**Product**
A battery toy humanoid robot for children over three. It walks, and carries a claw and a blaster. We sell it under our own brand and a contract manufacturer builds it: 100,000 a year.

**Why**
Children want a robot that moves by itself and can also be posed. Parents want one that survives being grabbed while it walks.

**What it does**
- Walks forward on smooth indoor floors at 30 mm/s or more, swinging its arms.
- Lights its visor, belly and blaster, and plays sounds.
- Arms pose by hand from hanging to 150° forward and stay there. Elbows bend at least 80°, and the head turns at least 25° each way.
- The claw opens with one finger to at least 12 mm and holds 10 g.

**Size and mass**
- 210 to 270 mm tall, at most 180 mm wide.
- At most 600 g with cells.

**Power**
- 4.5 V from three household AA cells (IEC LR6, up to 14.5 × 50.5 mm).
- At most 2 W while walking.

**Abuse and safety**
- EN 71-1: a pull of 90 N on the head, an arm or a leg, and a twist of 0.34 N m on the head.
- Feet spread sideways with 20 N: no permanent bend.
- Holding a leg while it walks must not damage the drive.
- It must not tip over on a 10° slope, wherever in its step it stops.
- EN IEC 62115: cells reached only with a tool, and any screw stays with its cover.

**Open**
Materials, processes and suppliers are the designer's choice.

## Design

**How a two-legged toy gets forward**

The first question is whether a foot leaves the floor. With the legs 49 mm apart, lifting one foot means moving the weight up to 24.5 mm sideways at every step, or giving the feet soles that interlock under the body. Either adds a second motion to each leg. I keep both feet on the floor and let them slide past each other. Each sole has two rollers, and a gravity pawl locks the front one against rolling back. One foot stands while the other rolls ahead.

A motor in each limb would give free choice of motion, but four small motors weigh 67 g against 17 g for one, and they need sensors to stay in step. One motor on one crankshaft keeps legs and arms in phase by geometry. Head, elbows and arm pose are left to the child's hand.

The hip lies 109 mm above the floor, the ankle 31 mm, and the crank 25 mm above the hip. An eccentric of 3 mm throw runs in a slot of each leg lever, so a leg swings 6.9° each way. One turn gives 4 × 3 × 78/25 = 37 mm. I take off about 6 mm for ratchet teeth and pin play, which leaves 31 mm. A link inside each leg, 10 mm behind hip and ankle, makes a parallelogram that keeps the sole level.

**Torque, and the child who holds a leg**

The toy weighs 5.1 N. If the rolling foot carries half and drags at 0.3, it resists with 0.8 N. Over the 78 mm leg that is 0.06 N m at each hip, and 0.06 × 3/25 = 7 mN m at the crank for each leg. A hanging arm of about 60 g, with its weight some 65 mm down, adds at most 0.6 × 65 × sin 12° × 2.4/11.5 = 1.7, so I need some 18 mN m.

A 130-size brushed motor gives 0.7 mN m rated. A 10-tooth pinion on a 27-tooth crown gear, two 32:10 stages and a 40-tooth output gear make 111:1. If four stages pass two thirds, the crank gets 0.7 × 111 × 0.67 = 52 mN m. At about 7,300 rpm, which I expect on the 4 V left behind fuse and diode, it turns at 66 rpm.

A held leg would stall the motor at about 150 mN m, so the output gear drives through six 45° ramps on a clutch disc. The spring presses with 1.93 N/mm × 6 mm = 11.6 N at a mean radius of 6 mm. With friction of 0.2 it starts to slip at 11.6 × 6 × 1.5 = 104 mN m, which rises to 113 as the gear lifts 0.5 mm over the ramps. Two E-clips on the crankshaft take the spring's force, so the eccentrics feel none of it.

**Legs that get pulled apart**

A sideways 20 N at the sole acts 105 mm below the hip: 2.1 N m. One steel pin, 4 × 66 mm, runs through gearbox, levers and both thighs. It sees 2,090/6.28 = 330 MPa, where cold-drawn free-cutting steel yields at about 440. A 3 mm pin would see 790 and stay bent. Each thigh's inner half carries the leg on a hexagon key, and the outer half is only a lid.

**Arms that swing and can also be posed**

A pin on each eccentric works a link to a lever on the shoulder hub. A throw of 2.4 mm on an 11.5 mm lever swings the arm 12° each way, against its leg. The hub's 24 teeth and a leaf spring in the shoulder pod let the child set the arm in 15° notches, from 30° back to 165° forward. The arm should slip at 0.12 N m, about three times its own moment. A dry O-ring holds each elbow.

In the claw one button ramp pushes both jaws' tails down, and one spring shuts them. It presses with 2.0 N at 5 mm from the pivots, so the tips grip with 2.0 × 5/24 = 0.42 N.

**Cells, leads and lamps**

Cells in the legs would lower the weight but take the supply across two moving hips. I put all three side by side in a backpack bay of 45.8 × 54.5 mm. The cover's M2 screw has a waisted shank, and a nylon washer on that waist keeps it with the cover. A slide switch breaks the plus lead.

One board carries fuse, reverse-polarity diode, sound chip and transistors. The visor lamp's leads go up the hollow neck. The blaster lamp's leads go through the right shoulder hub and elbow pin, both bored 5.2 mm to pass the plug. A 28 mm speaker sits behind slots in the chest.

**What 100,000 a year asks of the shapes**

At this volume the shells are injection-moulded ABS. Walls are mostly about 2 mm and faces have 0.6° of draft. Most split along their limb, so that pivots and bores lie half in each piece or along the draw, and need no side cores. Where an opening crosses a side wall, cavity and core close on faces that lean 3.5°. Only the feet's pin holes and the shoulder hubs need side cores.

Drive pieces are acetal and nylon, paired where I can: nylon eccentrics run in acetal levers, and three of the four gear meshes pair the two. Treads are TPE. Crankshaft and hip pin are turned from drawn steel bar. Motor, speaker, switch, contacts, dowels, clips, O-rings and screws are bought.

**Order of assembly**

The gearbox is closed round gears and motor, and the eccentrics are pressed on. Then come the hip pin, levers, hubs and legs. An E-clip in each open thigh holds its leg, the link pin slides through both legs, and the thigh lids are glued on. This drive goes into the torso back. The shoulder pods close over hubs and arms, the leads are plugged in, and abdomen, head and chest follow with four screws. The price is service: the cells can be changed and the torso opened, but a leg can't come off without breaking a glued lid.

**Check against the brief**

The model doesn't yet have the stronger chest and collar that the pull on the head calls for, or front rollers far enough ahead for a slope with both arms stretched forward or raised.

- Height: met, 240 mm within 210 to 270. Width: met, 162 mm over the shield's ribs, of 180 allowed.
- Mass: met, 525 g with cells, under the 600 g limit.
- Speed: 31 mm × 1.1 turns a second = 34 mm/s by calculation. To be tested, as slip on the floor comes off it.
- Posing: the ranges are met. Arms go to 165° (150° asked), elbows to 90° (80°) and the head 30° each way (25°). That they stay there rests on friction and the leaf spring, and is to be tested.
- Claw: met. It opens to 14 mm, where 12 are asked. At a friction of 0.3 the grip holds 2 × 0.3 × 0.42 = 0.25 N, against 0.1 N for 10 g.
- Lights and sound: met, with three lamps and the speaker.
- Cell size: met. Three cells take 2 × 15.3 + 14.5 = 45.1 mm of the bay's 45.8. Lengthwise, 54.5 - 50.5 - 1 = 3 mm remain for the pressed conical spring.
- Power: 4.5 V × 0.3 A = 1.35 W walking, an estimate to be tested. While the clutch slips it is about 2.7 W.
- Spread feet: to be tested. The pin stays straight at 330 MPa, but the plastic round it is unproven: the stress in the levers' keys and the thighs' bosses must be worked out first.
- Held leg: the clutch slips at 104 to 113 mN m, below stall. To be tested.
- Slope: met by calculation with hanging arms, missed with both arms level forward or raised, and to be tested. With the weight some 115 mm up, 10° moves it 20 mm. At full stride one foot stands 19 mm behind the other, so the line through the rear rollers, 49 mm apart, lies 21° askew. The cells in the back use up some room too: 69 g, 26 mm back, shift the weight by 69 × 26/525 = 3.4 mm, though blaster, feet and knee guards pull it forward again. The rear rollers therefore stand 33 mm behind the ankles, in a long heel, which leaves (33 - 3.4) × cos 21° = 28 mm. At 23 mm it would be 18 mm, and the toy could tip over backwards. Forward, 27 × cos 21° = 25 mm remain, and to the sides the treads reach 27 mm out. Both arms held level forward move the weight 2 × 0.6 × 65/5.1 = 15 mm ahead and as much up. That leaves (27 - 15) × cos 21° = 11 mm in front, where the slope then takes 130 × tan 10° = 23 mm, so the toy would tip over facing downhill. For that pose the front rollers must stand about 23/cos 21° + 15 = 40 mm ahead of the ankles, which is still to be drawn. That also cures both arms raised to 165°, which now leave (27 - 4) × cos 21° = 21 mm in front against 26. Two more cases are too close to call: both arms 30° back leave (33 - 3.4 - 7.7) × cos 21° = 20.4 mm against 20.6, and both arms raised leave 27 mm at the sides against 26. They stay open until the exact centre of gravity is worked out.
- Twist on the head: two keys at 5.4 mm radius take 31 N each, about 10 MPa. To be tested with the collar.
- Pull of 90 N: missed on the head, and to be tested on head, arms and legs. The head is the weak spot. For a short pull I expect about 33 MPa in the collar, where ABS bears about 42. Under a lasting pull the chest may give from as little as 36 N. EN 71-1 holds its 90 N for 10 s, so both the chest round the collar's lugs and the collar itself must be strengthened before release. Still to be worked out is how the collar hands those 90 N to the torso, through thicker lug pockets or a second hold under the torso back's deck, and what walls that takes. For arms and legs, the stress in the shoulder hubs, the torso's ribs behind them and the thighs' necks has yet to be calculated.
- Cells: met. The cover needs a screwdriver and keeps its screw.
- Volume: met for the mouldings. In a one-shift year a cavity has 2,000 × 3,600/100,000 = 72 s for each shot, and 2 mm of ABS takes about 30. The hours for assembly and gluing must be settled with the manufacturer.

Two fits need watching on first articles. The eccentrics' journals run directly in the ABS gearbox, which saves bushes but may wear. The pawl's 2 mm trunnions lie in 2.2 mm slots, and that play may cost some of its bite. If either shows, the case needs acetal bushes or the pawl closer slots.

design.py (build123d, millimetres) builds the pieces and their assembly, and ends with product, the parts list, where each made piece names the folder of its shop programs. Its other words: bodies: what moves as one, the first standing still; joins: how the copies of a body hold; joints: a tree, each at 0 in the pose drawn; holds_by: the pair that keeps a setting, or hand, or load; flexible: thin and springy; stops: copies that meet at the end of a range; loops: pins that close a linkage; couples: gears, screws, belts and cables; followers: pushed along until they touch; rolls: how it runs on the floor; springs: their two ends; cables: drawn only; order: each copy with the way it comes from, and how far; show: about six seconds of the product at work; along: threaded on before the wire is fixed; bends: pressed aside as the other moves; yearly: how many are made in a year; spec: the ratings, loads, sizes and flows of such a product; drives: what moves each axis; tools: tool points with their payload. Part 1 of 4:

FILE: design.py
"""Walking toy robot: one motor shuffles both legs and swings both arms; visor, belly and gun light up."""
from collections import namedtuple
from functools import cache
from itertools import accumulate
from math import acos, asin, atan2, cos, degrees, dist, hypot, pi, radians, sin, sqrt, tan

from build123d import *


# The robot faces -y and its left is +x. Heights are above the floor; a limb's x counts from its own middle.

# Axes
ANKLE_Z = 31
HIP_Z = 109
CRANK_Z = HIP_Z + 25
ELBOW_Z = 142.5
SHOULDER_Z = 176
NECK_Z = 191.7
LEG_X = 24.5
ARM_X = 59.5
LINK_Y = 10  # the parallel link lies this far behind hip and ankle

CRANK_ANGLE = 60
NECK_ANGLE = 4

# Mouldings
WALL = 2
DRAFT = 0.6
SHUT_OFF = 3.5  # lean of the faces on which cavity and core close
CORNER_R = 0.9  # inside, where two walls meet
SCREW_D = 2.3
SCREW_PILOT = 1.9
SCREW_HOLE = 2.6
SCREW_WELL = 5
SCREW_SEAT = 1.8  # floor under a screw's head
BOSS_D = 5
WELL_BOSS_D = 7.4
PEG_D = 2.4
PEG_L = 3
PEG_PLAY = 0.06  # room for solvent cement
PEG_FLOAT = 0.2  # each way, in slotted and wide sockets: the distance between two pegs scatters by 0.14
GATE_ROOM = 0.5  # for the stub of a gate, where a piece lies close in another
LED_HOLE = 3.06
HIP_PIN_D = 4
PIN_D = 3  # link, ankle and foot pins
SHAFT_D = 2  # gear shafts and roller axles
PRESS = 0.04  # where a shoulder, blind hole or neighbour also keeps the piece in
TIGHT = 0.1  # nylon on the crankshaft
SLIP = 0.03  # a pin that is pushed in by hand and then trapped
PIN_PLAY = 0.07  # a pin that turns in its eye
LEAD = 0.3  # chamfer at the mouth of a pin's hole
CLIP_T = 0.6  # E-clips, DIN 6799
CLIP_GROOVE_W = 0.7
CRANK_CLIP = (2.3, 6, 1.94)  # groove, outside, mouth
HIP_CLIP = (3.2, 7, 2.7)

# A moulding is its outside, which the cavity forms, less its room, which the core forms.
Form = namedtuple("Form", "outside room")


# ---------------------------------------------------------------- features
def rcos(angle):
    return cos(radians(angle))


def rsin(angle):
    return sin(radians(angle))


def polar(r, angle, about=(0, 0)):
    return about[0] + r * rcos(angle), about[1] + r * rsin(angle)


def spot(axis, at, level):
    """The point at that level along the axis; at is (y, z), (x, z) or (x, y)."""
    u, v = at[:2]
    return Vector(*{"X": (level, u, v), "Y": (u, level, v), "Z": (u, v, level)}[axis])


def cut(*tools):
    add(list(tools), mode=Mode.SUBTRACT)


def keep(tool):
    add(tool, mode=Mode.INTERSECT)


def block(x0, x1, y0, y1, z0, z1):
    return Solid.make_box(abs(x1 - x0), abs(y1 - y0), abs(z1 - z0), Plane((min(x0, x1), min(y0, y1), min(z0, z1))))


def beyond(axis, level, side):
    """All that lies on one side of a level."""
    return block(*(v for a in "XYZ" for v in ((level, level + 300 * side) if a == axis else (-300, 300))))


def rect(u0, u1, v0, v1, r=0):
    return [(u0, v0, r), (u1, v0, r), (u1, v1, r), (u0, v1, r)]


def both(points):
    """A symmetric outline from its +u half."""
    return [*points, *((-p[0], *p[1:]) for p in reversed(points) if p[0])]


def hexagon(across):
    return [polar(across / sqrt(3), 60 * k) for k in range(6)]


def inset_points(points, inset):
    pairs = list(zip(points, [*points[1:], points[0]]))
    turn = 1 if sum(p[0] * q[1] - q[0] * p[1] for p, q in pairs) > 0 else -1
    ways = [Vector(q[0] - p[0], q[1] - p[1]).normalized() for p, q in pairs]
    moved = []
    for k, p in enumerate(points):
        a, b = ways[k - 1], ways[k]
        shift = Vector(-a.Y - b.Y, a.X + b.X) * (turn * inset / (1 + a.dot(b)))
        convex = 1 if a.cross(b).Z * turn > 0 else -1
        moved.append((p[0] + shift.X, p[1] + shift.Y, max(p[2] - convex * inset, 0.3) if len(p) > 2 and p[2] else 0))
    return moved


def contour(axis, points, level, inset=0):
    """The edges of an outline of corners (u, v) or (u, v, radius)."""
    points = inset_points(points, inset)
    corners, stops = [spot(axis, p, level) for p in points], []
    for k, c in enumerate(corners):
        a, b, r = (corners[k - 1] - c).normalized(), (corners[(k + 1) % len(corners)] - c).normalized(), points[k][2]
        half = radians(a.get_angle(b)) / 2
        stops.append([c + a * (r / tan(half)), c + (a + b).normalized() * (r / sin(half) - r), c + b * (r / tan(half))] if r else [c])
    edges = []
    for here, there in zip(stops, [*stops[1:], stops[0]]):
        if len(here) == 3:
            edges.append(Edge.make_three_point_arc(*here))
        if (here[-1] - there[0]).length > 1e-5:
            edges.append(Edge.make_line(here[-1], there[0]))
    return edges


def ruled(contours):
    """The solid through a row of contours, with flat faces wherever they can be flat."""
    faces = [Face(Wire(contours[0])), Face(Wire(contours[-1]))]
    for low, high in zip(contours, contours[1:]):
        for e, f in zip(low, high):
            a, b, c, d = e @ 0, e @ 1, f @ 1, f @ 0
            flat = e.geom_type == f.geom_type == GeomType.LINE and abs((b - a).cross(d - a).normalized().dot(c - a)) < 1e-8
            faces.append(Face(Wire.make_polygon([a, b, c, d])) if flat else Face.make_surface_from_curves(e, f))
    return Solid(Shell(faces))


def stack(axis, points, steps):
    """An outline carried through steps of (level, inset)."""
    return ruled([contour(axis, points, level, inset) for level, inset in steps])


def pad(axis, points, start, end, draft=DRAFT, inset=0):
    """An outline extruded from start to end; it narrows by the draft, or widens if that is negative."""
    if not draft:
        return Solid.extrude(Face(Wire(contour(axis, points, start, inset))), spot(axis, (0, 0), end - start))
    return stack(axis, points, [(start, inset), (end, inset + abs(end - start) * tan(radians(draft)))])


def lathe(axis, at, profile, close=True):
    """A profile of (radius, level) or (radius, level, corner radius), revolved."""
    blunt = [(0.4, p[1]) if not p[0] and p[1] != q[1] else p for p, q in zip(profile, [*profile[1:], profile[-2]])]  # a cone ends in a small flat
    points = [(0, profile[0][1]), *blunt, (0, profile[-1][1])] if close else profile
    points = [p for k, p in enumerate(points) if not k or p[:2] != points[k - 1][:2]]
    solid = Solid.revolve(Face(Wire(contour("Y", points, 0))), 360, Axis.Z)
    return Plane(spot(axis, at, 0), x_dir=spot(axis, polar(1, 37), 0), z_dir=spot(axis, (0, 0), 1)).location * solid


def post(axis, at, d, start, end, draft=DRAFT):
    return lathe(axis, at, [(d / 2, start), (d / 2 - abs(end - start) * tan(radians(draft)), end)])


def peg(axis, at, d, start, end, lead=0.3, draft=0):
    """A pin with a lead-in chamfer at its end."""
    r = d / 2 - (abs(end - start) - lead) * tan(radians(draft))
    return lathe(axis, at, [(d / 2, start), (r, end - lead * (1 if end > start else -1)), (r - lead, end)])


def pin_hole(axis, at, d, mouth, end):
    """A hole with a lead-in chamfer at its mouth."""
    way = 1 if end > mouth else -1
    return lathe(axis, at, [(d / 2 + LEAD, mouth - way * 0.5), (d / 2 + LEAD, mouth), (d / 2, mouth + way * LEAD), (d / 2, end)])


def stud(axis, at, d, start, tip):
    """A round-nosed stud that runs back into the moulding."""
    r = d / 2
    return lathe(axis, at, [(r + abs(tip - start) * tan(radians(DRAFT)), start), (r, tip, 0.85 * r)])


def strip(path, width):
    """The outline of a narrow strip along a path."""
    ways = [Vector(q[0] - p[0], q[1] - p[1]).normalized() for p, q in zip(path, path[1:])]
    sides = [Vector(-a.Y - b.Y, a.X + b.X) * (width / 2 / (1 + a.dot(b))) for a, b in zip([ways[0], *ways], [*ways, ways[-1]])]
    return [(p[0] + s.X, p[1] + s.Y) for p, s in zip(path, sides)] + [(p[0] - s.X, p[1] - s.Y) for p, s in zip(path[::-1], sides[::-1])]


def sockets(axis, pegs, d, start, ends, draft=DRAFT):
    """Holes for a set of pegs: the first is round and locates, the second is slotted toward it and sets the angle, and the others are wide."""
    r, holes = (d + PEG_PLAY) / 2, []
    for k, (at, end) in enumerate(zip(pegs, ends)):
        if k == 1:
            angle = degrees(atan2(at[1] - pegs[0][1], at[0] - pegs[0][0]))
            holes.append(pad(axis, [(*polar(u, angle, polar(v, angle + 90, at)), r) for u, v, _ in rect(-r - PEG_FLOAT, r + PEG_FLOAT, -r, r)], start, end, draft))
        else:
            holes.append(post(axis, at, 2 * (r + PEG_FLOAT * bool(k)), start, end, draft))
    return holes


def eased(solid, axis, side, r=CORNER_R):
    """The solid with the edges of its end face on that side rounded."""
    end = max(solid.faces(), key=lambda face: face.center().dot(spot(axis, (0, 0), side)))
    return solid.fillet(r, end.edges())


def depth(shape, axis, at, side):
    """The level at which a line along the axis leaves the shape on that side."""
    way = spot(axis, (0, 0), side)
    return side * max(point.dot(way) for point, _ in shape.find_intersection_points(Axis(spot(axis, at, 0), way)))


def curve(rows, column):
    """A smooth curve through one column of the rows, which never overshoots them."""
    ts, vs = [r[0] for r in rows], [r[column] for r in rows]
    rates = [(vs[k + 1] - vs[k]) / (ts[k + 1] - ts[k]) for k in range(len(ts) - 1)]
    slopes = [rates[0], *(2 * p * q / (p + q) if p * q > 0 else 0 for p, q in zip(rates, rates[1:])), rates[-1]]

    def value(t):
        t = min(max(t, ts[0]), ts[-1])
        k = max(i for i in range(len(ts) - 1) if ts[i] <= t)
        h = ts[k + 1] - ts[k]
        s = (t - ts[k]) / h
        return (1 + 2 * s) * (1 - s) ** 2 * vs[k] + s * (1 - s) ** 2 * h * slopes[k] + s * s * (3 - 2 * s) * vs[k + 1] + s * s * (s - 1) * h * slopes[k + 1]

    return value


def quarter(rim, crown, corner, n, lean=0.025):
    """A quarter of a section, from the parting line to the crown. n: 2 is an ellipse, 5 nearly square."""
    k = (8 * 2 ** (-1 / n) - 4) / 3
    inward = (crown - corner).normalized() * min(lean * k * (corner - rim).length, 0.3 * (crown - corner).length)
    return Edge.make_bezier(rim, rim + (corner - rim) * k + inward, crown + (corner + inward - crown) * k, crown)


def hull(rows, axis, side, wall=0, n=(2, 2), along="Z", level=0, crown=None, open_ends=(False, False), sections=16):
    """Half of a sculpted body, on one side of its parting level. Rows: (place along it, from, to, height).
    With a wall it is the room inside, which runs past the open ends; a negative wall gives a larger body."""
    lines = [curve(rows, c) for c in (1, 2, 3)]
    first, last = rows[0][0] + (-1 if open_ends[0] else wall), rows[-1][0] - (-1 if open_ends[1] else wall)
    ball = [(wall * rsin(a), wall * rcos(a)) for a in range(-80, 81, 10)]
    pick = min if wall >= 0 else max
    fine = [(t, *(s * pick(s * f(t + dt) - dw for dt, dw in ball) for f, s in zip(lines, (-1, 1, 1)))) for t in (first + (last - first) * k / 240 for k in range(241))]
    fine = [r for r in fine if r[3] > 0.4 and r[2] - r[1] > 2]
    run = [0, *accumulate(hypot(b[0] - a[0], max(abs(q - p) for p, q in zip(a[1:], b[1:]))) for a, b in zip(fine, fine[1:]))]
    even = [fine[min(range(len(run)), key=lambda i: abs(run[i] - run[-1] * k / (sections - 1)))] for k in range(sections)]
    base, wires = -0.6 - 0.2 * wall, []
    for t, u0, u1, h in even:
        tilt = 0.02 * (even[0][0] + even[-1][0] - 2 * t) / (even[-1][0] - even[0][0])  # draft on the end faces
        point = lambda u, w: spot(axis, (u, t + tilt * w) if along == "Z" else (t + tilt * w, u), level + side * w)
        middle = (u0 + u1) / 2 if crown is None else u0 + (u1 - u0) * crown
        arcs = [quarter(point(u, base), point(middle, h), point(u, h), power) for u, power in zip((u0, u1), n)]
        wires.append(Wire([*arcs, Edge.make_line(point(u1, base), point(u0, base))]))
    return Solid.make_loft(wires)


def faceted(sections, side, wall=0, open_ends=(False, False)):
    """Half of a faceted body on one side of x = 0. Sections: (z, corners (x, y) from the front seam to the rear seam, with y alone for the first and last)."""
    contours = []
    for k, (z, corners) in enumerate(sections):
        back = -1 - 1.2 * wall
        points = inset_points([(back, corners[0]), *corners[1:-1], (back, corners[-1])], wall)
        end = (k == 0) - (k == len(sections) - 1)
        z += end * (-1 if end and open_ends[k > 0] else wall)
        ring = [Vector(side * x, y, z + 0.015 * end * x) for x, y, _ in points]  # draft on the end faces
        contours.append([Edge.make_line(p, q) for p, q in zip(ring, [*ring[1:], ring[0]])])
    return ruled(contours)


def bead(rows, z, axis, side, high, wide, n=(2, 2), level=0, start=None):
    """A rib that runs round a hull at that height, from start if it fades out there."""
    u0, u1, h = (curve(rows, c) for c in (1, 2, 3))
    contours = []
    for dz, out in ((-wide / 2 - 0.2, -0.5), (-wide / 4, high), (wide / 4, high), (wide / 2 + 0.2, -0.5)):
        t = z + dz
        point = lambda u, w: spot(axis, (u, t), level + side * w)
        ends, middle = (u0(t) - out if start is None else start, u1(t) + out), (u0(t) + u1(t)) / 2
        a, b = (quarter(point(u, -0.8), point(middle, h(t) + out), point(u, h(t) + out), power) for u, power in zip(ends, n))
        contours.append(Wire([a, b, Edge.make_line(b @ 0, a @ 0)]))
    return Solid.make_loft(contours, ruled=True)


def half_shell(outside, room, axis, side, screws=(), pegs=(), heads=1, level=0, seat=SCREW_SEAT, pilot=0, slotted=False):
    """One half of a pair, cut at the parting level. The half on the side of the heads has screw wells and sockets, which may be slotted; the other has pegs, and bosses bored at least pilot deep."""
    at = lambda distance: level + side * distance
    deep = lambda place, most, least=0: at(max(min(abs(depth(room, axis, place, side) - level) - 0.2, most), least))
    headed = side == heads
    with BuildPart() as inner:
        add(room)
        if screws or pegs:
            cut(*(post(axis, p, WELL_BOSS_D if headed else BOSS_D, at(-0.5), at(45), -DRAFT) for p in screws),
                *(post(axis, p, PEG_D + (2.2 if headed else 1.2), at(-0.5), at(45), -DRAFT) for p in pegs))
            holes = [post(axis, p, SCREW_HOLE, at(-1), at(seat + 0.5)) if headed else post(axis, p, SCREW_PILOT, at(-1), deep(p, 17, pilot)) for p in screws]
            if headed:
                floors = [deep(p, 24) for p in pegs]
                holes += sockets(axis, pegs, PEG_D, at(-0.5), floors) if slotted else [post(axis, p, PEG_D + PEG_PLAY, at(-0.5), floor) for p, floor in zip(pegs, floors)]
            if holes:
                add(holes)
        keep(beyond(axis, level, side))
    with BuildPart() as outer:
        add(outside)
        keep(beyond(axis, level, side))
        if headed and screws:
            cut(*(post(axis, p, SCREW_WELL, at(seat), at(45), -DRAFT) for p in screws))
        if pegs and not headed:
            add([peg(axis, p, PEG_D, at(0.5), at(-PEG_L), draft=DRAFT) for p in pegs])
    return Form(outer.part, inner.part)


def about(form, z):
    """The form with its origin on the axis at that height."""
    return Form(*(Pos(0, 0, -z) * shape for shape in form))


@cache
def moulding(form):
    with BuildPart() as piece:
        add(form.outside)
        cut(form.room)
    return piece.part


def other_hand(piece):
    with BuildPart() as mirrored:
        add(piece)
        mirror(about=Plane.YZ, mode=Mode.REPLACE)
    return mirrored.part


LEFT, RIGHT = 1, -1
FRONT, BACK = -1, 1
INNER, OUTER = -1, 1  # of a left limb


# ---------------------------------------------------------------- head
HELMET = [(NECK_Z + 0.4, 13.6, 18, 11.3), (197, 16.2, 19.3, 15), (204, 17.8, 20, 17), (210.5, 18.3, 20.5, 18), (216.5, 18.2, 21.2, 18.2),
          (222, 17, 18.5, 17.3), (228, 13.8, 14, 14), (232.5, 9, 9, 9.5), (234.5, 4.5, 4.5, 5)]  # height, half width, front, back
HELMET_BRIM_Z = 214
CREST_TOP = (238.4, 240)  # at its face, at the seam
CREST_FRONT = -15.5
CREST_BACK = [(-1, 218), (-1, 240.3), (12, 239.6, 13), (17.6, 218)]  # seen from the side; it runs out into the skull
BROW = both([(0, 211), (12.8, 211), (12.8, 194.6), (14.5, 195.4), (16.6, 203), (16.9, 215.5, 5), (11, 220.8, 14), (0, 221.8)])  # a raised rim over the visor and down the cheeks
BADGE = (0, 232.5)
BADGE_TEETH = 20
KNOB = (13.6, 228.8)
EAR_Z = 208.2
CHEEK_VENTS_Z = (197.3, 199.3, 201.3)
FACE = both([(4.6, 193.6, 6), (10.3, 196.6, 6), (12.2, 202), (12.2, 213.3), (9.5, 215.7)])
FACE_FLARE = both([(4.7, 193.5, 6), (10.6, 196.4, 6), (13.4, 202), (14.4, 214), (9.5, 218.4)])
FACE_FLOOR = -11.5
VISOR = both([(0, 208), (3.5, 208), (5, 205.7), (12, 205.7), (12, 213.2), (9.6, 215.25)])  # its top edge leaves room for the gate
GUARD = both([(4.9, 194.05, 5.8), (10.1, 196.8, 5.8), (12, 202), (12, 205.5), (4.9, 205.5), (3.4, 207.8)])  # its lower edge leaves room for the gate
FACE_R = 19
VISOR_PEGS = [(s * 7.5, 210.3) for s in (1, -1)]
GUARD_PEGS = [(s * 6, 200.8) for s in (1, -1)]
EYE_LED_Z = 211.5
HEAD_SCREWS = [(0, 234.5)]
HEAD_SEAT = 4
HEAD_PEGS = [(s * 10.5, 198.3) for s in (1, -1)]
NECK_D = 12
NECK_BORE = 7.6
NECK_KEY = (2.4, 4.8)  # width, distance from the axis
NECK_GROOVE = (11.5, 1.1)  # for a circlip DIN 471 12 x 1
NECK_END = 183.6
NECK_RANGE = 30
COLLAR_UNDER = NECK_Z - WALL
ORING_CORD = 1.5
ORING_GAP = 1.25
NECK_RING_T = 2.5
NECK_RING_TOP = COLLAR_UNDER - ORING_GAP
CIRCLIP_T = 1
CIRCLIP_Z = NECK_RING_TOP - NECK_RING_T - CIRCLIP_T
NECK_LUG = 12  # half the stop lug's angle


@cache
def helmet_hull(side, wall=0):
    return hull([(z, -w, w, front if side == FRONT else back) for z, w, front, back in HELMET], "Y", side, wall, n=(2.3, 2.3))


def crest(top, foot=(3, 227, 5)):
    return both([foot, (6.3, 230), (6.3, top - 0.6, 1), (0, top)])


def face_recess(inset, floor):
    return ruled([contour("Y", FACE, floor, inset), contour("Y", FACE, -15.5, inset - 0.05), contour("Y", FACE_FLARE, -22.5, inset)])


@cache
def helmet_form(side):
    knobs = [(s * KNOB[0], KNOB[1]) for s in (1, -1)]
    r, (root, wide), (key, key_r) = NECK_D / 2, NECK_GROOVE, NECK_KEY
    groove = [(r, CIRCLIP_Z), (root / 2, CIRCLIP_Z), (root / 2, CIRCLIP_Z + wide), (r, CIRCLIP_Z + wide)]
    with BuildPart() as outside:
        add(helmet_hull(side))
        add(lathe("Z", (0, 0), [(r - 0.4, NECK_END), (r, NECK_END + 0.4), *groove, (r, NECK_Z + 0.03), (8, NECK_Z + 0.1), (8, NECK_Z + 1.5)]))
        cut(pad("Y", rect(-key / 2 - 0.05, key / 2 + 0.05, NECK_END - 1, NECK_RING_TOP + 0.3), side * (key_r - 0.1), side * 8, 0))  # keys the neck ring
        add([lathe("X", (0, EAR_Z), [(5.8, s * 16), (5.7, s * 20.2), (4.9, s * 20.9), (0, s * 21.2)]) for s in (1, -1)])
        if side == FRONT:
            add(helmet_hull(side, -0.7) & pad("Y", BROW, -2, -25))
            add(ruled([contour("Y", crest(CREST_TOP[1]), 0.4), contour("Y", crest(CREST_TOP[0]), CREST_FRONT, 0.17)]))
            add([lathe("Y", k, [(3.3, 0.4), (3.1, -8.6), (2.5, -9.3), (2, -9.3), (1.9, -9.7)]) for k in knobs])
            cut(pad("Y", crest(CREST_TOP[0]), CREST_FRONT + 0.6, CREST_FRONT - 1, 0, inset=1))
            add(pad("Y", [polar(3.7 - 0.7 * (k % 2), 180 * k / BADGE_TEETH, BADGE) for k in range(2 * BADGE_TEETH)], CREST_FRONT + 1, CREST_FRONT - 0.1, 0))
            cut(pad("Y", strip([polar(1.7, 45, BADGE), polar(1.7, 225, BADGE)], 0.6), CREST_FRONT + 0.2, CREST_FRONT - 1, 0))
            cut(face_recess(0, FACE_FLOOR))
            cut(*(pad("Y", rect(s * 13.9, s * 15.4, z - 0.5, z + 0.5), depth(helmet_hull(side), "Y", (13.9, z), side) + 1.8, -22, -DRAFT) for s in (1, -1) for z in CHEEK_VENTS_Z))
        else:
            add(pad("Y", crest(CREST_TOP[1], (5, 219)), -0.4, 21) & pad("X", CREST_BACK, -7, 7, 0))
            add([stud("Y", k, 6.4, -0.4, 6) for k in knobs])
            add(bead([(z, -w, w, back) for z, w, _, back in HELMET], HELMET_BRIM_Z, "Y", side, 0.8, 8, n=(2.3, 2.3)))
    with BuildPart() as room:
        add(helmet_hull(side, WALL))
        add(post("Z", (0, 0), NECK_BORE, NECK_END - 1, 196, 0))
        add([lathe("X", (0, EAR_Z), [(4, s * 15), (3.9, s * 19), (0, s * 19.3)]) for s in (1, -1)])
        add(pad("Y", rect(-4.6, 4.6, 228.5, 236.8), 0.4, -13.2) if side == FRONT else stack("Y", rect(-4.4, 4.4, 224, 236.8), [(-0.4, 0), (8, 0.1), (12.5, 2.8)]))
        add([pad("Y", [(*p, 1.2) for p in strip([(1.06 * x, z + 0.6), (0.65 * x, z - 3.4)], 3)], -side * 0.4, side * (7 if side == FRONT else 3.6)) for x, z in knobs])
        if side == FRONT:
            cut(face_recess(-1.5, FACE_FLOOR + 1.5))
            add([post("Y", p, PEG_D + PEG_PLAY, -9, FACE_FLOOR - 1, 0) for p in VISOR_PEGS + GUARD_PEGS])
            add(post("Y", (0, EYE_LED_Z), LED_HOLE, -9, FACE_FLOOR - 1, 0))
    return about(half_shell(outside.part, room.part, "Y", side, HEAD_SCREWS, HEAD_PEGS, seat=HEAD_SEAT), NECK_Z)


def make_helmet_front():
    return moulding(helmet_form(FRONT))


def make_helmet_back():
    return moulding(helmet_form(BACK))


def face_plate(points, front, pegs, wall=1.3):
    """A hollow curved plate that stands on the floor of the helmet's face."""
    with BuildPart() as outside:
        add(pad("Y", points, FACE_FLOOR, front - 1))
        keep(post("Z", (0, front + FACE_R), 2 * FACE_R, 189, 220, 0))
        add([peg("Y", p, PEG_D, FACE_FLOOR - 0.5, FACE_FLOOR + 2) for p in pegs])
    with BuildPart() as room:
        add(pad("Y", points, FACE_FLOOR, front - 1, inset=wall))
        keep(post("Z", (0, front + FACE_R), 2 * (FACE_R - wall), 190, 220, 0))
        cut(*(post("Y", p, PEG_D + 0.6, FACE_FLOOR + 0.5, front, -DRAFT) for p in pegs))
    return outside.part, room.part


@cache
def visor_form():
    return about(face_plate(VISOR, -18, VISOR_PEGS), NECK_Z)


def make_visor():
    return moulding(visor_form())


@cache
def mouth_guard_form():
    plate, room = face_plate(GUARD, -19, GUARD_PEGS)
    with BuildPart() as outside:
        add(plate)
        add(pad("Y", rect(-2.8, 2.8, 197.6, 207.4), -18.2, -19.8, 3))  # nose bridge
        add(pad("Y", rect(-2.5, 2.5, 194.3, 199.2), -18.2, -20.4, 3))  # chin block
        cut(*(block(-1.5, 1.5, -19.4, -21, z - 0.35, z + 0.35) for z in (203, 204.6, 206.2)), block(-1.3, 1.3, -19.9, -21, 195.2, 196.3))
        add([stud("Y", (s * 9, 203.9), 1.7, -15.9, -17.5) for s in (1, -1)])
    return about((outside.part, room), NECK_Z)


def make_mouth_guard():
    return moulding(mouth_guard_form())


def make_neck_ring():
    key, key_r = NECK_KEY
    with BuildPart() as ring:
        with BuildSketch(Plane.XY.offset(NECK_RING_TOP - NECK_Z)):
            Circle(8.5)
            Polygon((0, 0), polar(11.5, 90 - NECK_LUG), polar(11.5, 90 + NECK_LUG), align=None)
            Circle(NECK_D / 2 + 0.06, mode=Mode.SUBTRACT)
            with PolarLocations(key_r + 1, 2, 90):
                Rectangle(2, key)
        extrude(amount=-NECK_RING_T)
    return ring.part


# ---------------------------------------------------------------- torso
CHEST = [(0, 144, 198.5, 31, 26), (20, 145, 197, 29, 25.5), (31, 150, 193.5, 23.5, 23.5), (37, 156.5, 189.5, 17.5, 18), (40.5, 162, 187.5, 12, 12.5)]  # x, bottom, top, front, back
CHEST_X = CHEST[-1][0]
ABDOMEN = [(95.3, 11, 13, 13), (97.5, 14.3, 17, 16.5), (102, 15.7, 20.3, 18.6), (110, 16.2, 23.3, 19.5), (115, 17.2, 24.5, 19.5), (120, 20.2, 25.1, 19.5),
           (124, 24.2, 25.3, 19.5), (128, 28.2, 25.3, 19.5), (132, 30.2, 25.3, 19.5), (141, 30.3, 25.2, 19.5), (153, 31, 25.2, 19.5)]  # height, half width, front, back
BELT = [(13, 126), (33.5, 130.5), (33.5, 133.8), (13, 129)]
STUB = both([(3.7, 88, 3.4), (4, 97.5)])
STUB_ROOM = rect(-1.6, 1.6, 90.1, 93.3, 1.5)
WAIST_STUDS = [(29.3, 144.7), (28.7, 137.3)]
CHEST_STUDS = [(32.5, 157.7), (26, 156), (28.2, 152)]
BACK_STUDS = [(27.3, z) for z in (181.3, 172.8, 164.3)]
WAIST_RIB = [(28.4, 152), (27.2, 133)]
WAIST_ROLLS = [(130, 3.2, (8, 15.8, 21.2, 26.6)), (125.2, 4.4, (5, 11.8, 15.8, 19.4))]  # under the backpack: height, width, ends of their segments
WAIST_LINE = [(22.3, 147), (18.9, 140.7), (22, 131.5)]
CHEST_SCREWS = [(s * 31, 187.3) for s in (1, -1)]
CHEST_PEGS = [(s * 34.6, 159.3) for s in (1, -1)]
PELVIS_SCREWS = [(0, 100.6), (0, 91.7)]
PELVIS_PEGS = [(s * 22.5, 127.6) for s in (1, -1)]
ARCH = both([(19.5, 140), (15.5, 153, 10), (8, 159.2, 12)])
OVAL = both([(8.6, 147.4, 8), (15.1, 152.4), (7.8, 158.9, 12)])
BAND_TOP = (171.2, 183)  # in the middle, at the ends
BAND_BOTTOM = (164.6, 171.8)
BAND_X = 38.6
BAND_END = -10
BAND_SLOT = rect(-5.2, 5.2, 167, 168.4, 0.7)
CHEST_SLOT = rect(-9.3, 9.3, 161.1, 162.7, 0.8)
FRAME = both([(0, 109.6), (6.6, 111.6), (17, 128.2), (12.7, 142.2), (15.7, 151), (9, 147)])
FRAME_PEGS = [(0, 113), (11.6, 146.3), (-11.6, 146.3)]
FRAME_PEG_D = 1.8
LENS = both([(0, 116.1), (8.7, 118.2), (13.8, 128.5), (9.3, 144.8)])
PLATEAU_Y = -26
LENS_FRONT = -29.6
BELLY_LED_Z = 119.5
SPEAKER_AT = (0, 157.5)
SPEAKER_Y = -24
SPEAKER_RING = (31.4, SPEAKER_Y + 2.2)  # diameter and rear face of its seat
NECK_HOLE = (19.3, 27.5)  # half width and reach to the front
NECK_HOLE_N = 2.75
NECKLINE = (194.4, 18.6)  # centre and radius, seen from the front
DOME_R = 31
DOME_Z = 163.6
DECK_Z = 192.5
COLLAR_TOP = 207
COLLAR_FOOT = 174.2
COLLAR_LUG = (23, -10, 184.4, 187.8)  # reach in x and y, bottom, top
COLLAR_WEB = (21, 22, 198)  # ties the roof of each lug's pocket to the shoulder, against a pull on the head: from and to x, top
PACK = rect(-24.9, 24.9, 131.8, 194)
PACK_BACK = 36
BAY = rect(-22.9, 22.9, 133.8, 188.3)  # three AA cells, IEC LR6
BAY_FLOOR = 18.4
CELL_PITCH = 15.3
CELL_Y = BAY_FLOOR + 7.25
COVER_Y = 33.4
COVER_GATE_Z = 156
COVER_TABS_X = (7.7, -7.7)
COVER_SCREW = (0, 125.6)
COVER_LUG = both([(4.3, 116.5, 5), (11.5, 132.6)])
COVER_LUG_Y = 30
COVER_TAB = both([(4.4, 121.3, 4.2), (4.4, 129.5), (5.3, 129.5), (5.3, 135.6)])
COVER_TAB_Y = COVER_LUG_Y + 2.2
CAPTIVE_SCREW = (2, 10, 3.5, 1.5)  # thread, length, threaded length, waist
CAPTIVE_HOLE = 2.2
RETAINER = (5, 1.55, 0.5)  # outside, bore, thickness: a nylon washer on the screw's waist keeps it with the cover (EN IEC 62115)
RETAINER_Y = COVER_LUG_Y - RETAINER[2] - 0.1
INSERT = (3, 4)  # brass, M2: diameter, length
INSERT_Y = COVER_TAB_Y - CAPTIVE_SCREW[1] + INSERT[1]
TORSO_SEAT = 1.4
TUBE_X = 13.8
SWITCH_AT = (-30.7, 173.1)
SWITCH_Y = 16
SWITCH_EARS = 7.5
SWITCH_TRAVEL = 3
KNOB_FOOT = 2
BOARD_X = -21.6
BOARD_SIZE = (20, 30, 1.2)
BOARD_AT = (1, 148.5)
SOCKETS = {"visor": (11.3, FRONT), "gun": (5.3, FRONT), "motor": (-1.2, FRONT), "belly": (-8.7, FRONT), "supply": (10, BACK)}  # place along the board, edge
HUB_D = 10
HUB_RIB_X = 20.5
HUB_TIES = [(SHOULDER_Z, -5.7), (SHOULDER_Z - 6.7, 0.5)]  # height and edge of the webs that brace that rib against a pull on the arm
HUB_STOP = (6.7, 4, 8.5)  # a forced arm's lever meets these blocks just past its stroke: distance from the axis, thickness, front
HIP_HUB_D = 8.2
GEARBOX_PEGS_Z = (137, 156)
GEARBOX_BACK = 13


@cache
def chest_hull(side, wall=0):
    rows = [(x, low, high, front if side == FRONT else back) for x, low, high, front, back in CHEST]
    rows = [(-x, *rest) for x, *rest in rows[:0:-1]] + rows
    shape = dict(n=(3.1, 1.85), crown=0.36) if side == FRONT else dict(n=(3.2, 3.2))
    return hull(rows, "Y", side, wall, along="X", sections=21, **shape)


@cache
def abdomen_hull(side, wall=0):
    rows = [(z, -w, w, front if side == FRONT else back) for z, w, front, back in ABDOMEN]
    return hull(rows, "Y", side, wall, n=(2.7, 2.7) if side == FRONT else (4, 4), open_ends=(False, wall > 0), sections=22)


def flipped(points, s):
    return [(s * p[0], *p[1:]) for p in points]


def dee(steps, y0, side, n=2):
    """A D-shaped body along z, its flat at y0. Steps: (z, half width, reach)."""
    wires = []
    for z, a, b in steps:
        arcs = [quarter(Vector(s * a, y0, z), Vector(0, side * b, z), Vector(s * a, side * b, z), n) for s in (-1, 1)]
        wires.append(Wire([*arcs, Edge.make_line((a, y0, z), (-a, y0, z))]))
    return Solid.make_loft(wires, ruled=True)


def belt(side):
    return [abdomen_hull(side, -1.2) & pad("Y", flipped(BELT, s), -side * 0.3, side * 30) for s in (1, -1)]


def hub_ribs(side):
    low, top = (SHOULDER_Z - 7.5, COLLAR_LUG[2] - 0.8) if side == FRONT else (SHOULDER_Z - 11.5, SHOULDER_Z + sum(HUB_STOP[:2]) - 0.2)
    return [pad("Y", rect(s * HUB_RIB_X, s * (HUB_RIB_X + 1.6), low, top), -side * 0.5, side * 32, -DRAFT) for s in (1, -1)]


def hub_stops():
    near, thick, front = HUB_STOP
    return [pad("Y", rect(s * (HUB_PLATE_X[0] + 0.3), s * (HUB_RIB_X + 0.8), SHOULDER_Z + t * (near + 0.03), SHOULDER_Z + t * (near + thick)), front, BAY_FLOOR, -DRAFT) for s in (1, -1) for t in (1, -1)]


def hub_bores():
    return [post("X", (0, SHOULDER_Z), HUB_D + 0.25, s * (HUB_RIB_X - 0.6), s * (CHEST_X + 2), 0) for s in (1, -1)]


def band_prism(grow):
    with BuildPart() as prism:
        with BuildSketch(Plane.XZ.offset(-BAND_END - grow)):
            with BuildLine():
                x = BAND_X + grow
                top = ThreePointArc((-x, BAND_TOP[1] + grow), (0, BAND_TOP[0] + grow), (x, BAND_TOP[1] + grow))
                bottom = ThreePointArc((-x, BAND_BOTTOM[1] - grow), (0, BAND_BOTTOM[0] - grow), (x, BAND_BOTTOM[1] - grow))
                Line(top @ 0, bottom @ 0)
                Line(top @ 1, bottom @ 1)
            make_face()
        extrude(amount=25)
    return prism.part


@cache
def chest_form():
    skin = chest_hull(FRONT)
    reach, lug_y, lug_low, lug_high = COLLAR_LUG
    web_from, web_to, web_top = COLLAR_WEB
    with BuildPart() as outside:
        add(skin)
        cut(band_prism(0.15) - chest_hull(FRONT, 0.7))
        add([stud("Y", (s * x, z), 3.4, -8, depth(skin, "Y", (x, z), FRONT) - 1.1) for x, z in CHEST_STUDS for s in (1, -1)])
    with BuildPart() as room:
        add(chest_hull(FRONT, WALL))
        cut(*hub_ribs(FRONT))
        cut(*(pad("Y", rect(s * (HUB_RIB_X + 0.5), s * CHEST_X, z - 0.5, z + 0.5), y, -32, -DRAFT) for z, y in HUB_TIES for s in (1, -1)))
        cut(*(pad("Y", rect(s * 19.9, s * (reach + 1.6), lug_low - 1.5, lug_high + 1.5), 0.5, -25, -DRAFT) for s in (1, -1)))
        cut(*(pad("Y", rect(s * web_from, s * web_to, lug_high + 1, web_top), 0.5, -25, -DRAFT) for s in (1, -1)))
        add([pad("Y", rect(s * 19, s * (reach + 0.25), lug_low - 0.12, lug_high + 0.12), 0.4, lug_y - 0.2) for s in (1, -1)])
        add(hub_bores())
        add(dee([(COLLAR_FOOT - 0.1, NECK_HOLE[0] + 0.25, NECK_HOLE[1] + 0.25), (202, NECK_HOLE[0] + 0.1, NECK_HOLE[1] + 0.1)], 0.7, FRONT, NECK_HOLE_N))
        add([abdomen_hull(FRONT, -0.2), post("Y", (0, NECKLINE[0]), 2 * NECKLINE[1], -5, -34)])
        add([pad("Y", outline, -15, -34) for outline in (ARCH, BAND_SLOT, CHEST_SLOT)])
    return about(half_shell(outside.part, room.part, "Y", FRONT, CHEST_SCREWS, CHEST_PEGS, seat=10), SHOULDER_Z)


def make_chest():
    return moulding(chest_form())


@cache
def chest_band_form():
    with BuildPart() as outside:
        add(chest_hull(FRONT, -0.45))
        keep(band_prism(0))
    with BuildPart() as room:
        add(chest_hull(FRONT, 0.65))
        add(pad("Y", BAND_SLOT, -15, -34))
    return about((outside.part, room.part), SHOULDER_Z)


def make_chest_band():
    return moulding(chest_band_form())


@cache
def abdomen_form():
    with BuildPart() as outside:
        add(abdomen_hull(FRONT))
        grooves = [strip(flipped(WAIST_LINE, s), 0.7) for s in (1, -1)] + [strip([(0, 97), (0, 110.5)], 0.7)]
        cut(*(pad("Y", g, -10, -30, 0) - abdomen_hull(FRONT, 0.35) for g in grooves))
        add(belt(FRONT))
        add(pad("Y", STUB, 0.4, -7))
        add([stud("Y", (s * x, z), 6.4, 0.4, -16) for x, z in WAIST_STUDS for s in (1, -1)])
        add(post("Y", SPEAKER_AT, SPEAKER_RING[0], 0.4, SPEAKER_Y - 1.3))
        add(pad("Y", FRAME, -17, PLATEAU_Y, inset=0.15))
        add(pad("Y", OVAL, -17, -31) & Pos(0, -29.6 + 70, 155) * Solid.make_sphere(70, Plane.XY))
        cut(pad("Y", [(-13.4, 153.6), (0, 147.2, 28), (13.4, 153.6), (13.4, 154.3), (0, 147.9, 28), (-13.4, 154.3)], -20, -32, 0) - Pos(0, -29.2 + 70, 155) * Solid.make_sphere(70, Plane.XY))
    with BuildPart() as room:
        add(abdomen_hull(FRONT, WALL))
        add(pad("Y", rect(-17.5, 17.5, 152.2, 176), 0.5, SPEAKER_RING[1]))
        add(pad("Y", FRAME, -15, PLATEAU_Y + WALL, inset=2))
        add(post("Y", SPEAKER_AT, 28.4, -15, SPEAKER_Y))  # speaker seat
        add(pad("Y", OVAL, -20, -27.2, inset=2))
        add(post("Y", SPEAKER_AT, 24, -20, -28) & beyond("Z", 160.4, 1))  # lets the sound out to the chest's slots
        add([pad("Y", rect(-x - 1, x + 1, z - 1.5, z + 1.5, 1.3), 0.4, -13) for x, z in WAIST_STUDS])  # cores the studs out
        add(pad("Y", STUB_ROOM, 0.4, -5.4))
        cut(pad("Y", rect(-0.8, 0.8, 96, PELVIS_SCREWS[0][1] - 1.5), 0.5, -25, -DRAFT))  # ties the boss to the floor
        cut(post("Y", (0, 108.5), 3.4, GEARBOX_CHIN - 0.15, -30, -DRAFT), post("Y", (0, 134), 3.4, GEARBOX_FRONT - 0.15, -30, -DRAFT))  # hold the gearbox back
        cut(pad("Y", rect(BOARD_X - BOARD_SIZE[2] - 1.5, BOARD_X + 1.5, 135.5, 137), BOARD_AT[0] - BOARD_SIZE[0] / 2 - 0.15, -30, -DRAFT))  # keeps the board in its slots
        add(sockets("Y", FRAME_PEGS, FRAME_PEG_D, -20, [PLATEAU_Y - 1] * len(FRAME_PEGS), 0))
        add(post("Y", (0, BELLY_LED_Z), LED_HOLE, -20, PLATEAU_Y - 1, 0))
        add(post("X", (0, HIP_Z), HIP_HUB_D + 0.5, -20, 20, 0))
    return about(half_shell(outside.part, room.part, "Y", FRONT, PELVIS_SCREWS, PELVIS_PEGS), SHOULDER_Z)


def make_abdomen():
    return moulding(abdomen_form())


@cache
def belly_frame_form():
    with BuildPart() as outside:
        add(stack("Y", FRAME, [(PLATEAU_Y, 0), (PLATEAU_Y - 2.2, 0.1), (PLATEAU_Y - 3.2, 0.7)]))
        cut(*(pad("Y", strip(flipped([LENS[3], FRAME[4]], s), 0.5), PLATEAU_Y - 2.9, PLATEAU_Y - 4, 0) for s in (1, -1)))  # creases of the horns
        add([peg("Y", p, FRAME_PEG_D, PLATEAU_Y - 0.5, PLATEAU_Y + 1.5) for p in FRAME_PEGS])
    with BuildPart() as room:
        add(stack("Y", LENS, [(PLATEAU_Y + 0.5, -0.17), (PLATEAU_Y - 1, -0.1), (LENS_FRONT, 0.58)]))
        add(pad("Y", rect(-1.5, 1.5, 143, LENS[3][1] + GATE_ROOM + 0.1), PLATEAU_Y + 0.5, PLATEAU_Y - 1.2))  # for the lens's gate
    return about((outside.part, room.part), SHOULDER_Z)


def make_belly_frame():
    return moulding(belly_frame_form())


def lowered(part, z):
    """The part with its origin on the axis at that height."""
    with BuildPart() as piece:
        with Locations((0, 0, -z)):
            add(part)
    return piece.part


def make_belly_lens():
    with BuildPart() as lens:
        add(stack("Y", LENS, [(PLATEAU_Y, 0), (PLATEAU_Y - 1, 0.02), (LENS_FRONT, 0.7)]))
        cut(stack("Y", LENS, [(PLATEAU_Y + 0.5, 1.1), (LENS_FRONT + 1.1, 1.8)]))
        for s in (1, -1):  # two rams, with louvres beside them
            ram = [(1.9, 119.6), (1.9, 122), (1.5, 122.3), (1.5, 127), (1.9, 127.3), (1.9, 132), (1.3, 132.4), (1.3, 137), (1.6, 137.3), (1.6, 143.4)]
            add(lathe("Z", (s * 5.6, LENS_FRONT + 0.6), ram) & beyond("Y", LENS_FRONT + 0.3, -1))
            add([block(s * 8.3, s * (12.3 - 0.3 * abs(z - 129)), LENS_FRONT + 0.3, LENS_FRONT - 0.4, z - 0.45, z + 0.45) for z in range(126, 139, 2)])
        add([block(-2.6, 2.6, LENS_FRONT + 0.3, LENS_FRONT - 0.4, z - 0.45, z + 0.45) for z in range(137, 144, 2)])
        add(block(-3, 3, LENS_FRONT + 0.3, LENS_FRONT - 0.4, 121, 135))
    return lowered(lens.part, SHOULDER_Z)


def contact_places():
    """Each cell's x and the way its plus points."""
    return [(-CELL_PITCH, 1), (0, -1), (CELL_PITCH, 1)]


CONTACT_TABS = [(-CELL_PITCH, 1), (-CELL_PITCH / 2, -1), (CELL_PITCH, 1), (CELL_PITCH, -1)]  # x, and the bay's top or bottom
BAY_ENDS = {-1: BAY[0][1], 1: BAY[2][1]}


def hook_windows():
    """Under the cover's hooks. They widen toward the bay's floor, where their steel closes on the bay's."""
    start, end, low = 15, COVER_Y + 0.06, BAY_ENDS[1] + 0.1
    lean = (end - start) * tan(radians(SHUT_OFF))
    return [ruled([contour("Y", rect(x - 2.9 - g, x + 2.9 + g, low - g, top), y) for y, g, top in ((start, lean, 190.7), (end, 0, 190.5))]) for x in COVER_TABS_X]

@cache
def torso_back_form():
    skin = chest_hull(BACK)
    sx, sz = SWITCH_AT
    ears = [(sx, sz + s * SWITCH_EARS) for s in (1, -1)]
    board_y, board_z = BOARD_AT
    wide, high, thick = BOARD_SIZE
    with BuildPart() as outside:
        add(skin)
        add(abdomen_hull(BACK))
        add([half & beyond("X", s * 27, s) for half, s in zip(belt(BACK), (1, -1))])
        add([abdomen_hull(BACK, -0.9) & pad("Y", strip(flipped(WAIST_RIB, s), 1.3), 5, 30) for s in (1, -1)])
        for z, width, ends in WAIST_ROLLS:
            roll = bead([(h, -w, w, back) for h, w, _, back in ABDOMEN], z, "Y", BACK, 1.5, width, n=(4, 4))
            add([roll & pad("Y", rect(s * (a + 0.15), s * (b - 0.15), z - 4, z + 4), 8, 25) for a, b in zip(ends, ends[1:]) for s in (1, -1)])
        cut(pad("Y", strip([(0, 97), (0, 117.5)], 0.7), 10, 30, 0) - abdomen_hull(BACK, 0.35))
        add([post("Y", p, 7.8, 4, 21.5) for p in CHEST_SCREWS])  # rims of the upper screw wells
        add(pad("Y", STUB, -0.4, 7))
        add([stud("Y", (s * (x + 0.4), z), 5.6, -0.4, 9) for x, z in WAIST_STUDS for s in (1, -1)])
        add([lathe("Y", (s * x, z), [(4, 20), (3.9, 25.3), (2.8, 25.5), (2.4, 27, 1.6)]) for x, z in BACK_STUDS for s in (1, -1)])
        add(pad("Y", PACK, 9, PACK_BACK))
        add(pad("Y", COVER_LUG, 12, COVER_LUG_Y + 3))
        cut(ruled([contour("Y", rect(-26.9 - g, 26.9 + g, DECK_Z + 0.05 - g, 205), y) for y, g in ((-1, 0), (40, 0.43))]))  # deck for the collar
        cut(eased(pad("Y", BAY, BAY_FLOOR, 40, -DRAFT), "Y", FRONT))
        cut(pad("Y", both([(3.4, 118, 3.7), (8.9, 130.4)]), COVER_LUG_Y, 40, -DRAFT), pad("Y", rect(-5.6, 5.6, 129, 135), COVER_LUG_Y, 40, -DRAFT))
        cut(pad("Y", rect(20, BAY[1][0] + GATE_ROOM + 0.05, COVER_GATE_Z - 2, COVER_GATE_Z + 2), COVER_Y - 0.3, 40, -DRAFT))  # for the cover's gate
        cut(lathe("Y", COVER_SCREW, [(1.8, COVER_LUG_Y + 1), (1.7, INSERT_Y + 1.6), (1, INSERT_Y + 0.9)]))  # funnel for the screw as the cover swings shut
        cut(post("Y", COVER_SCREW, RETAINER[0] + 0.8, RETAINER_Y, COVER_LUG_Y + 1, -DRAFT))
        add([pad("Y", rect(x - 0.8, x + 0.8, 145, 177), BAY_FLOOR - 0.5, BAY_FLOOR + 4) for x in (CELL_PITCH / 2, -CELL_PITCH / 2)])
        add([pad("Y", rect(s * 21.3, s * 23.6, z - 2, z + 2), BAY_FLOOR - 0.5, COVER_Y) for s in (1, -1) for z in BAY_ENDS.values()])  # the cover rests on these
    with BuildPart() as room:
        add(chest_hull(BACK, WALL))
        add(abdomen_hull(BACK, WALL))
        cut(pad("Y", PACK, BAY_FLOOR - WALL, 40, -DRAFT, inset=0.1))
        cut(ruled([contour("Y", rect(-28.6 - g, 28.6 + g, DECK_Z - 1.7 - g, 205), y) for y, g in ((-2, 0), (30, 0.35))]))
        add(dee([(187, 19.2, 16.2), (195, 19.3, 16.3)], -0.7, BACK, 2.3))
        add(hook_windows())
        add(pad("Y", both([(3.3, 118.3, 3.4), (8.6, 130.2)]), 14, COVER_LUG_Y - 1.6))
        cut(post("Y", COVER_SCREW, 2 * INSERT[0] + 0.4, INSERT_Y - INSERT[1], 32, -DRAFT))
        add([pin_hole("Y", COVER_SCREW, INSERT[0] - PRESS, INSERT_Y - INSERT[1], INSERT_Y), post("Y", COVER_SCREW, CAPTIVE_SCREW[0] + 0.4, INSERT_Y - 1, COVER_LUG_Y + 1, 0)])  # the screw draws the insert against a shoulder
        add(pad("Y", STUB_ROOM, -0.4, 5.4))
        cut(*hub_ribs(BACK), *hub_stops())
        add(post("X", (0, HIP_Z), HIP_HUB_D + 0.5, -20, 20, 0))
        add(pad("Y", rect(-20, 20, HIP_Z - 1.9, HIP_Z + 1.9), -0.4, LINK_Y + 1.8))
        cut(*(post("Y", (0, z), 6.8, GEARBOX_BACK + 0.1, BAY_FLOOR, -DRAFT) for z in GEARBOX_PEGS_Z))
        add([post("Y", (0, z), 4.15, 12, GEARBOX_BACK + 3.3, 0) for z in GEARBOX_PEGS_Z])
        cut(*(pad("Y", rect(BOARD_X - thick - 1.3, BOARD_X + 1.3, board_z + s * (high / 2 - 1.6), board_z + s * (high / 2 + 1.5)), 0.3, 25, -DRAFT) for s in (1, -1)))
        add(pad("Y", rect(BOARD_X - thick - 0.2, BOARD_X + 0.2, board_z - high / 2 - 0.2, board_z + high / 2 + 0.2), -0.4, board_y + wide / 2 + 0.05))
        cut(*(post("Y", p, 4.6, SWITCH_Y, 26, -DRAFT) for p in ears))
        add([post("Y", p, SCREW_PILOT, SWITCH_Y - 1, SWITCH_Y + 6.2, 0) for p in ears])
        add(pad("Y", rect(sx - 2.1, sx + 2.1, sz - 3.6, sz + 3.6), 18, 29))
        add([block(x - 1.55, x + 1.55, 15, BAY_FLOOR + CORNER_R + 0.1, BAY_ENDS[end] - end * 0.05, BAY_ENDS[end] - end * 1.05) for x, end in CONTACT_TABS])
    outer, inner = half_shell(outside.part, room.part, "Y", BACK, CHEST_SCREWS + PELVIS_SCREWS, CHEST_PEGS + PELVIS_PEGS, seat=TORSO_SEAT)
    return about((outer, inner + hub_bores()), SHOULDER_Z)


def make_torso_back():
    return moulding(torso_back_form())


@cache
def battery_cover_form():
    plate = inset_points(BAY, -0.02)
    top = plate[2][1]
    face = COVER_Y + WALL
    grooves = [177.6 + 1.35 * k for k in range(7)]
    tube = [(0, 146.4), (8, 146.4, 7.6), *(p for z in grooves for p in ((8, z - 0.35), (7.7, z), (8, z + 0.35))), (8, 187.3), (0, 187.6)]
    with BuildPart() as outside:
        add(pad("Y", plate, COVER_Y, face, 2))
        add([lathe("Z", (s * TUBE_X, COVER_Y + 0.5), tube) & beyond("Y", COVER_Y + 0.3, 1) for s in (1, -1)])
        add([lathe("Z", (s * TUBE_X, COVER_Y + 0.5), [(0, 146), (8.4, 146, 8), (8.4, 159)]) & pad("Y", rect(s * TUBE_X - 3.2, s * TUBE_X + 3.2, 145, 158.6), face - 0.5, 45) for s in (1, -1)])
        add([pad("Y", rect(-10.4, 10.4, z - 1.3, z + 1.3), face - 0.5, COVER_Y + 8) for z in (161.1, 166.3, 171.4)])
        add(pad("Y", COVER_TAB, COVER_LUG_Y, COVER_TAB_Y, -DRAFT))
        add(pad("Y", rect(-5.2, 5.2, 131.5, 135.5), COVER_LUG_Y + 1, face - 0.2))
        add([pad("Y", rect(x - 2.7, x + 2.7, top - 2.2, top + 1.9), COVER_LUG_Y + 1.8, COVER_Y, -DRAFT) for x in COVER_TABS_X])  # hooks
        add([pad("Y", rect(x - 2.6, x + 2.6, top - 2.1, top - 0.15), COVER_Y - 0.5, COVER_Y + 0.5) for x in COVER_TABS_X])
        cut(block(10, 20, face - 0.5, face + 1, 136.3, 137.7), block(-20.5, -13.5, face - 0.4, face + 1, 135.8, 137.2))
    with BuildPart() as room:
        add([lathe("Z", (s * TUBE_X, COVER_Y + 0.5), [(0, 148), (6.3, 148, 6), (6.3, 185.4), (0, 185.7)]) & beyond("Y", COVER_Y + 0.5, 1) for s in (1, -1)])
        add([pad("Y", [(x - 6.3, 148, 5.9), (x + 6.3, 148, 5.9), (x + 6.3, 185.7), (x - 6.3, 185.7)], COVER_Y - 0.05, COVER_Y + 0.7, 0, inset=-0.1) for x in (TUBE_X, -TUBE_X)])
        add(post("Y", COVER_SCREW, CAPTIVE_HOLE, COVER_LUG_Y - 1, COVER_LUG_Y + 3, 0))
    return about((outside.part, room.part), SHOULDER_Z)


def make_battery_cover():
    return moulding(battery_cover_form())


def make_switch_knob():
    with BuildPart() as knob:
        add(pad("Z", rect(-3.3, 3.3, -2.3, 2.3), KNOB_FOOT, KNOB_FOOT + 1))  # covers the slot from inside
        add(pad("Z", rect(-1.9, 1.9, -1.9, 1.9), KNOB_FOOT + 0.5, 9.6))
        cut(pad("Z", rect(-0.88, 0.88, -0.88, 0.88), 1, 7.5, 0))
        cut(*(block(x - 0.2, x + 0.2, -3, 3, 9.3, 10) for x in (-0.9, 0, 0.9)))
    return knob.part


@cache
def collar_form():
    a, b = NECK_HOLE
    reach, lug_y, lug_low, lug_high = COLLAR_LUG
    dome = lambda r, top: Pos(0, 0, DOME_Z) * Rot(0, 0, 90) * Solid.make_sphere(r) & beyond("Z", top, -1)
    with BuildPart() as outside:
        add(dee([(COLLAR_FOOT, a + 0.1, b + 0.1), (199, a - 0.15, b - 0.15)], 1.5, FRONT, NECK_HOLE_N))
        cut(block(-30, 30, -40, 0.1, 170, 205) - chest_hull(FRONT))
        add([pad("Z", rect(s * 17.5, s * reach, lug_y, -0.1), COLLAR_FOOT, lug_high, inset=-0.1) for s in (1, -1)])
        add(dee([(COLLAR_FOOT, 26.9, 28.3), (196, 26.6, 28), (203, 25, 26.6), (COLLAR_TOP, 23.8, 25.4)], 0.15, BACK, 2.6))
        slope = [(0.15, 197), *(p for k in range(4) for p in ((1.4 + 2.7 * k, 197.2 + 2.4 * k), (1.8 + 2.7 * k, 199.2 + 2.4 * k))), (12, COLLAR_TOP + 0.5)]
        cut(pad("X", [(-1, 196.5), *slope, (-1, 209)], -30, 30, 0))  # ribbed front edges
        cut(dee([(COLLAR_FOOT + 1.2, a - 1.5, b - 1.5), (200, a - 1.25, b - 1.25)], 0.05, FRONT, NECK_HOLE_N) - dome(DOME_R, NECK_Z))
        cut(dee([(NECK_Z, 17.3, 14.3), (DECK_Z + 0.4, 17.5, 14.6), (DECK_Z + 2.5, 18.2, 16.6)], -0.5, BACK, 2.3))
        cut(dee([(DECK_Z + 1.8, 22.1, 23.6), (208, 22.3, 23.8)], 0.05, BACK, 2.6))
    with BuildPart() as room:
        add(dome(DOME_R - 1.7, COLLAR_UNDER))
        add(pad("X", [(-25, 173), (-22, 176.8), (-18, 180.3), (lug_y - 0.7, lug_low), (1.7, lug_low), (1.75, COLLAR_UNDER), (35, COLLAR_UNDER), (35, 173)], -35, 35, 0))
        add(pad("X", [(-0.65, 180), (0.1, DECK_Z + 0.1), (35, DECK_Z + 0.1), (35, 180)], -35, 35, 0) - dee([(179, 18.8, 15.8), (DECK_Z + 1, 19, 16)], -1, BACK, 2.3))  # its front leans, where cavity and core close
        add(post("Z", (0, 0), NECK_D + 0.3, NECK_END, 195, 0))
        add((dee([(DECK_Z, 25.3, 26.7), (197, 24.8, 26.2)], 0.15, BACK, 2.6) - dee([(DECK_Z - 1, 23.5, 24.9), (198, 23.6, 25)], -0.85, BACK, 2.6)) & beyond("Y", 4, 1))  # cores the wall out
        stop = 90 - NECK_LUG - NECK_RANGE - 0.3
        cut(*(pad("Z", flipped([polar(9, stop), polar(12.5, stop), polar(12.5, stop - 20), polar(9, stop - 24)], s), COLLAR_UNDER - 3, COLLAR_UNDER + 0.5, 0) for s in (1, -1)))  # neck stops
    return about((outside.part, room.part), NECK_Z)


def make_collar():
    return moulding(collar_form())


# ---------------------------------------------------------------- shoulders and upper arms
POD_R = 20
POD_X = 0.5  # the ball's centre
POD_INNER = CHEST_X + 0.5 - ARM_X
POD_FACE = (15.2, 14)  # the front flat: distance from the centre, tilt downward
POD_CAP = (189.3, 194)
POD_STUDS = [(16.3, 179.3), (16.3, 170)]
POD_SCREWS = [(0, 189.8), (0, 162.8)]
POD_PLATE = both([(5.9, 176), (8.2, 184.7), (0, 186.6, 25)])
POD_PLATE_Y = -16.2
POD_PLATE_STUDS = [(3.8, 182.4), (-3.8, 182.4), (0, 178.3)]
POD_PLATE_PEGS = [(0, 178.6)]
POD_SEAT = 4
FLANGE_D = 13.5  # on the shoulder hub; it holds the pod on
FLANGE_X = (43.5, 47)
STAR_X = (52.2, 63.5)  # the detent's teeth
STAR_R = (5.35, 6.1, 0.4)  # root, apex, radius of the crest
STAR_TEETH = 24  # both ends of the range are notches
STUB_D = 9
ARM_LUG = (10.4, 30)  # stop lug: radius, half its angle
ARM_BACK = 30
ARM_FORWARD = 165
LEAF = (28, 1.4, SHOULDER_Z + 6.4)  # length, thickness, underside
LEAF_SPAN = 25
LEAF_LEAD = (0.5, 0.9)  # chamfer on its ends and flare of its seats, which press it down as the pod closes
ARM_W = 12
ARM_D = 10
ARM_Z = (133, 168.6)
ARM_SCREWS = [(s * 9.3, 136.5) for s in (1, -1)]
ARM_PEGS = [(s * 7.1, 163.8) for s in (1, -1)]  # in each half of the pod; they keep the upper arm from swinging sideways on its eyes
ARM_PEG_D = 3.5
ARM_PEG_Y = (13.5, 7.8)  # root and tip, from the seam
TONGUE_W = 5.3
TONGUE_R = 7.5
ELBOW_PIN_D = 8
ELBOW_PIN_X = {1: 8.5, -1: 7}
ELBOW_RING_X = (TONGUE_W, 7.25)  # a dry O-ring on the longer pin holds the elbow with 0.07 N m
LEAD_BORE = 5.2  # through elbow pins and hubs; it passes the gun lamp's JST SH plug
FOREARM_TOP = 132.3


def pod_ball(wall):
    r, neck = POD_R - wall, 12.2 - 0.7 * wall
    with BuildPart() as ball:
        with BuildSketch():
            with BuildLine():
                start = polar(r, 128, (POD_X, 0))
                ThreePointArc((POD_X + r, 0), (POD_X, r), start)
                Polyline(start, (POD_INNER + wall + 0.45, neck), (POD_INNER + wall, 1), (POD_INNER + wall, 0), (POD_X + r, 0))
            make_face()
        revolve(axis=Axis.X)
        ledge = POD_CAP[0] - SHOULDER_Z - wall
        keep(lathe("Z", (0, 0), [(25, -25), (25, ledge - 1.8), (0, ledge + 2.4)]))
    return Pos(0, 0, SHOULDER_Z) * ball.part


def pod_cap(wall):
    low, top = POD_CAP
    return lathe("Z", (0, 0), [(13.4 - wall, low - 2 - wall), (11.6 - wall, top - 0.5 - wall, 0.8), (0, top - wall)])


def pod_flat(wall):
    distance, tilt = POD_FACE
    return Pos(0, 0, SHOULDER_Z) * Rot(tilt, 0, 0) * beyond("Y", wall - distance, -1)
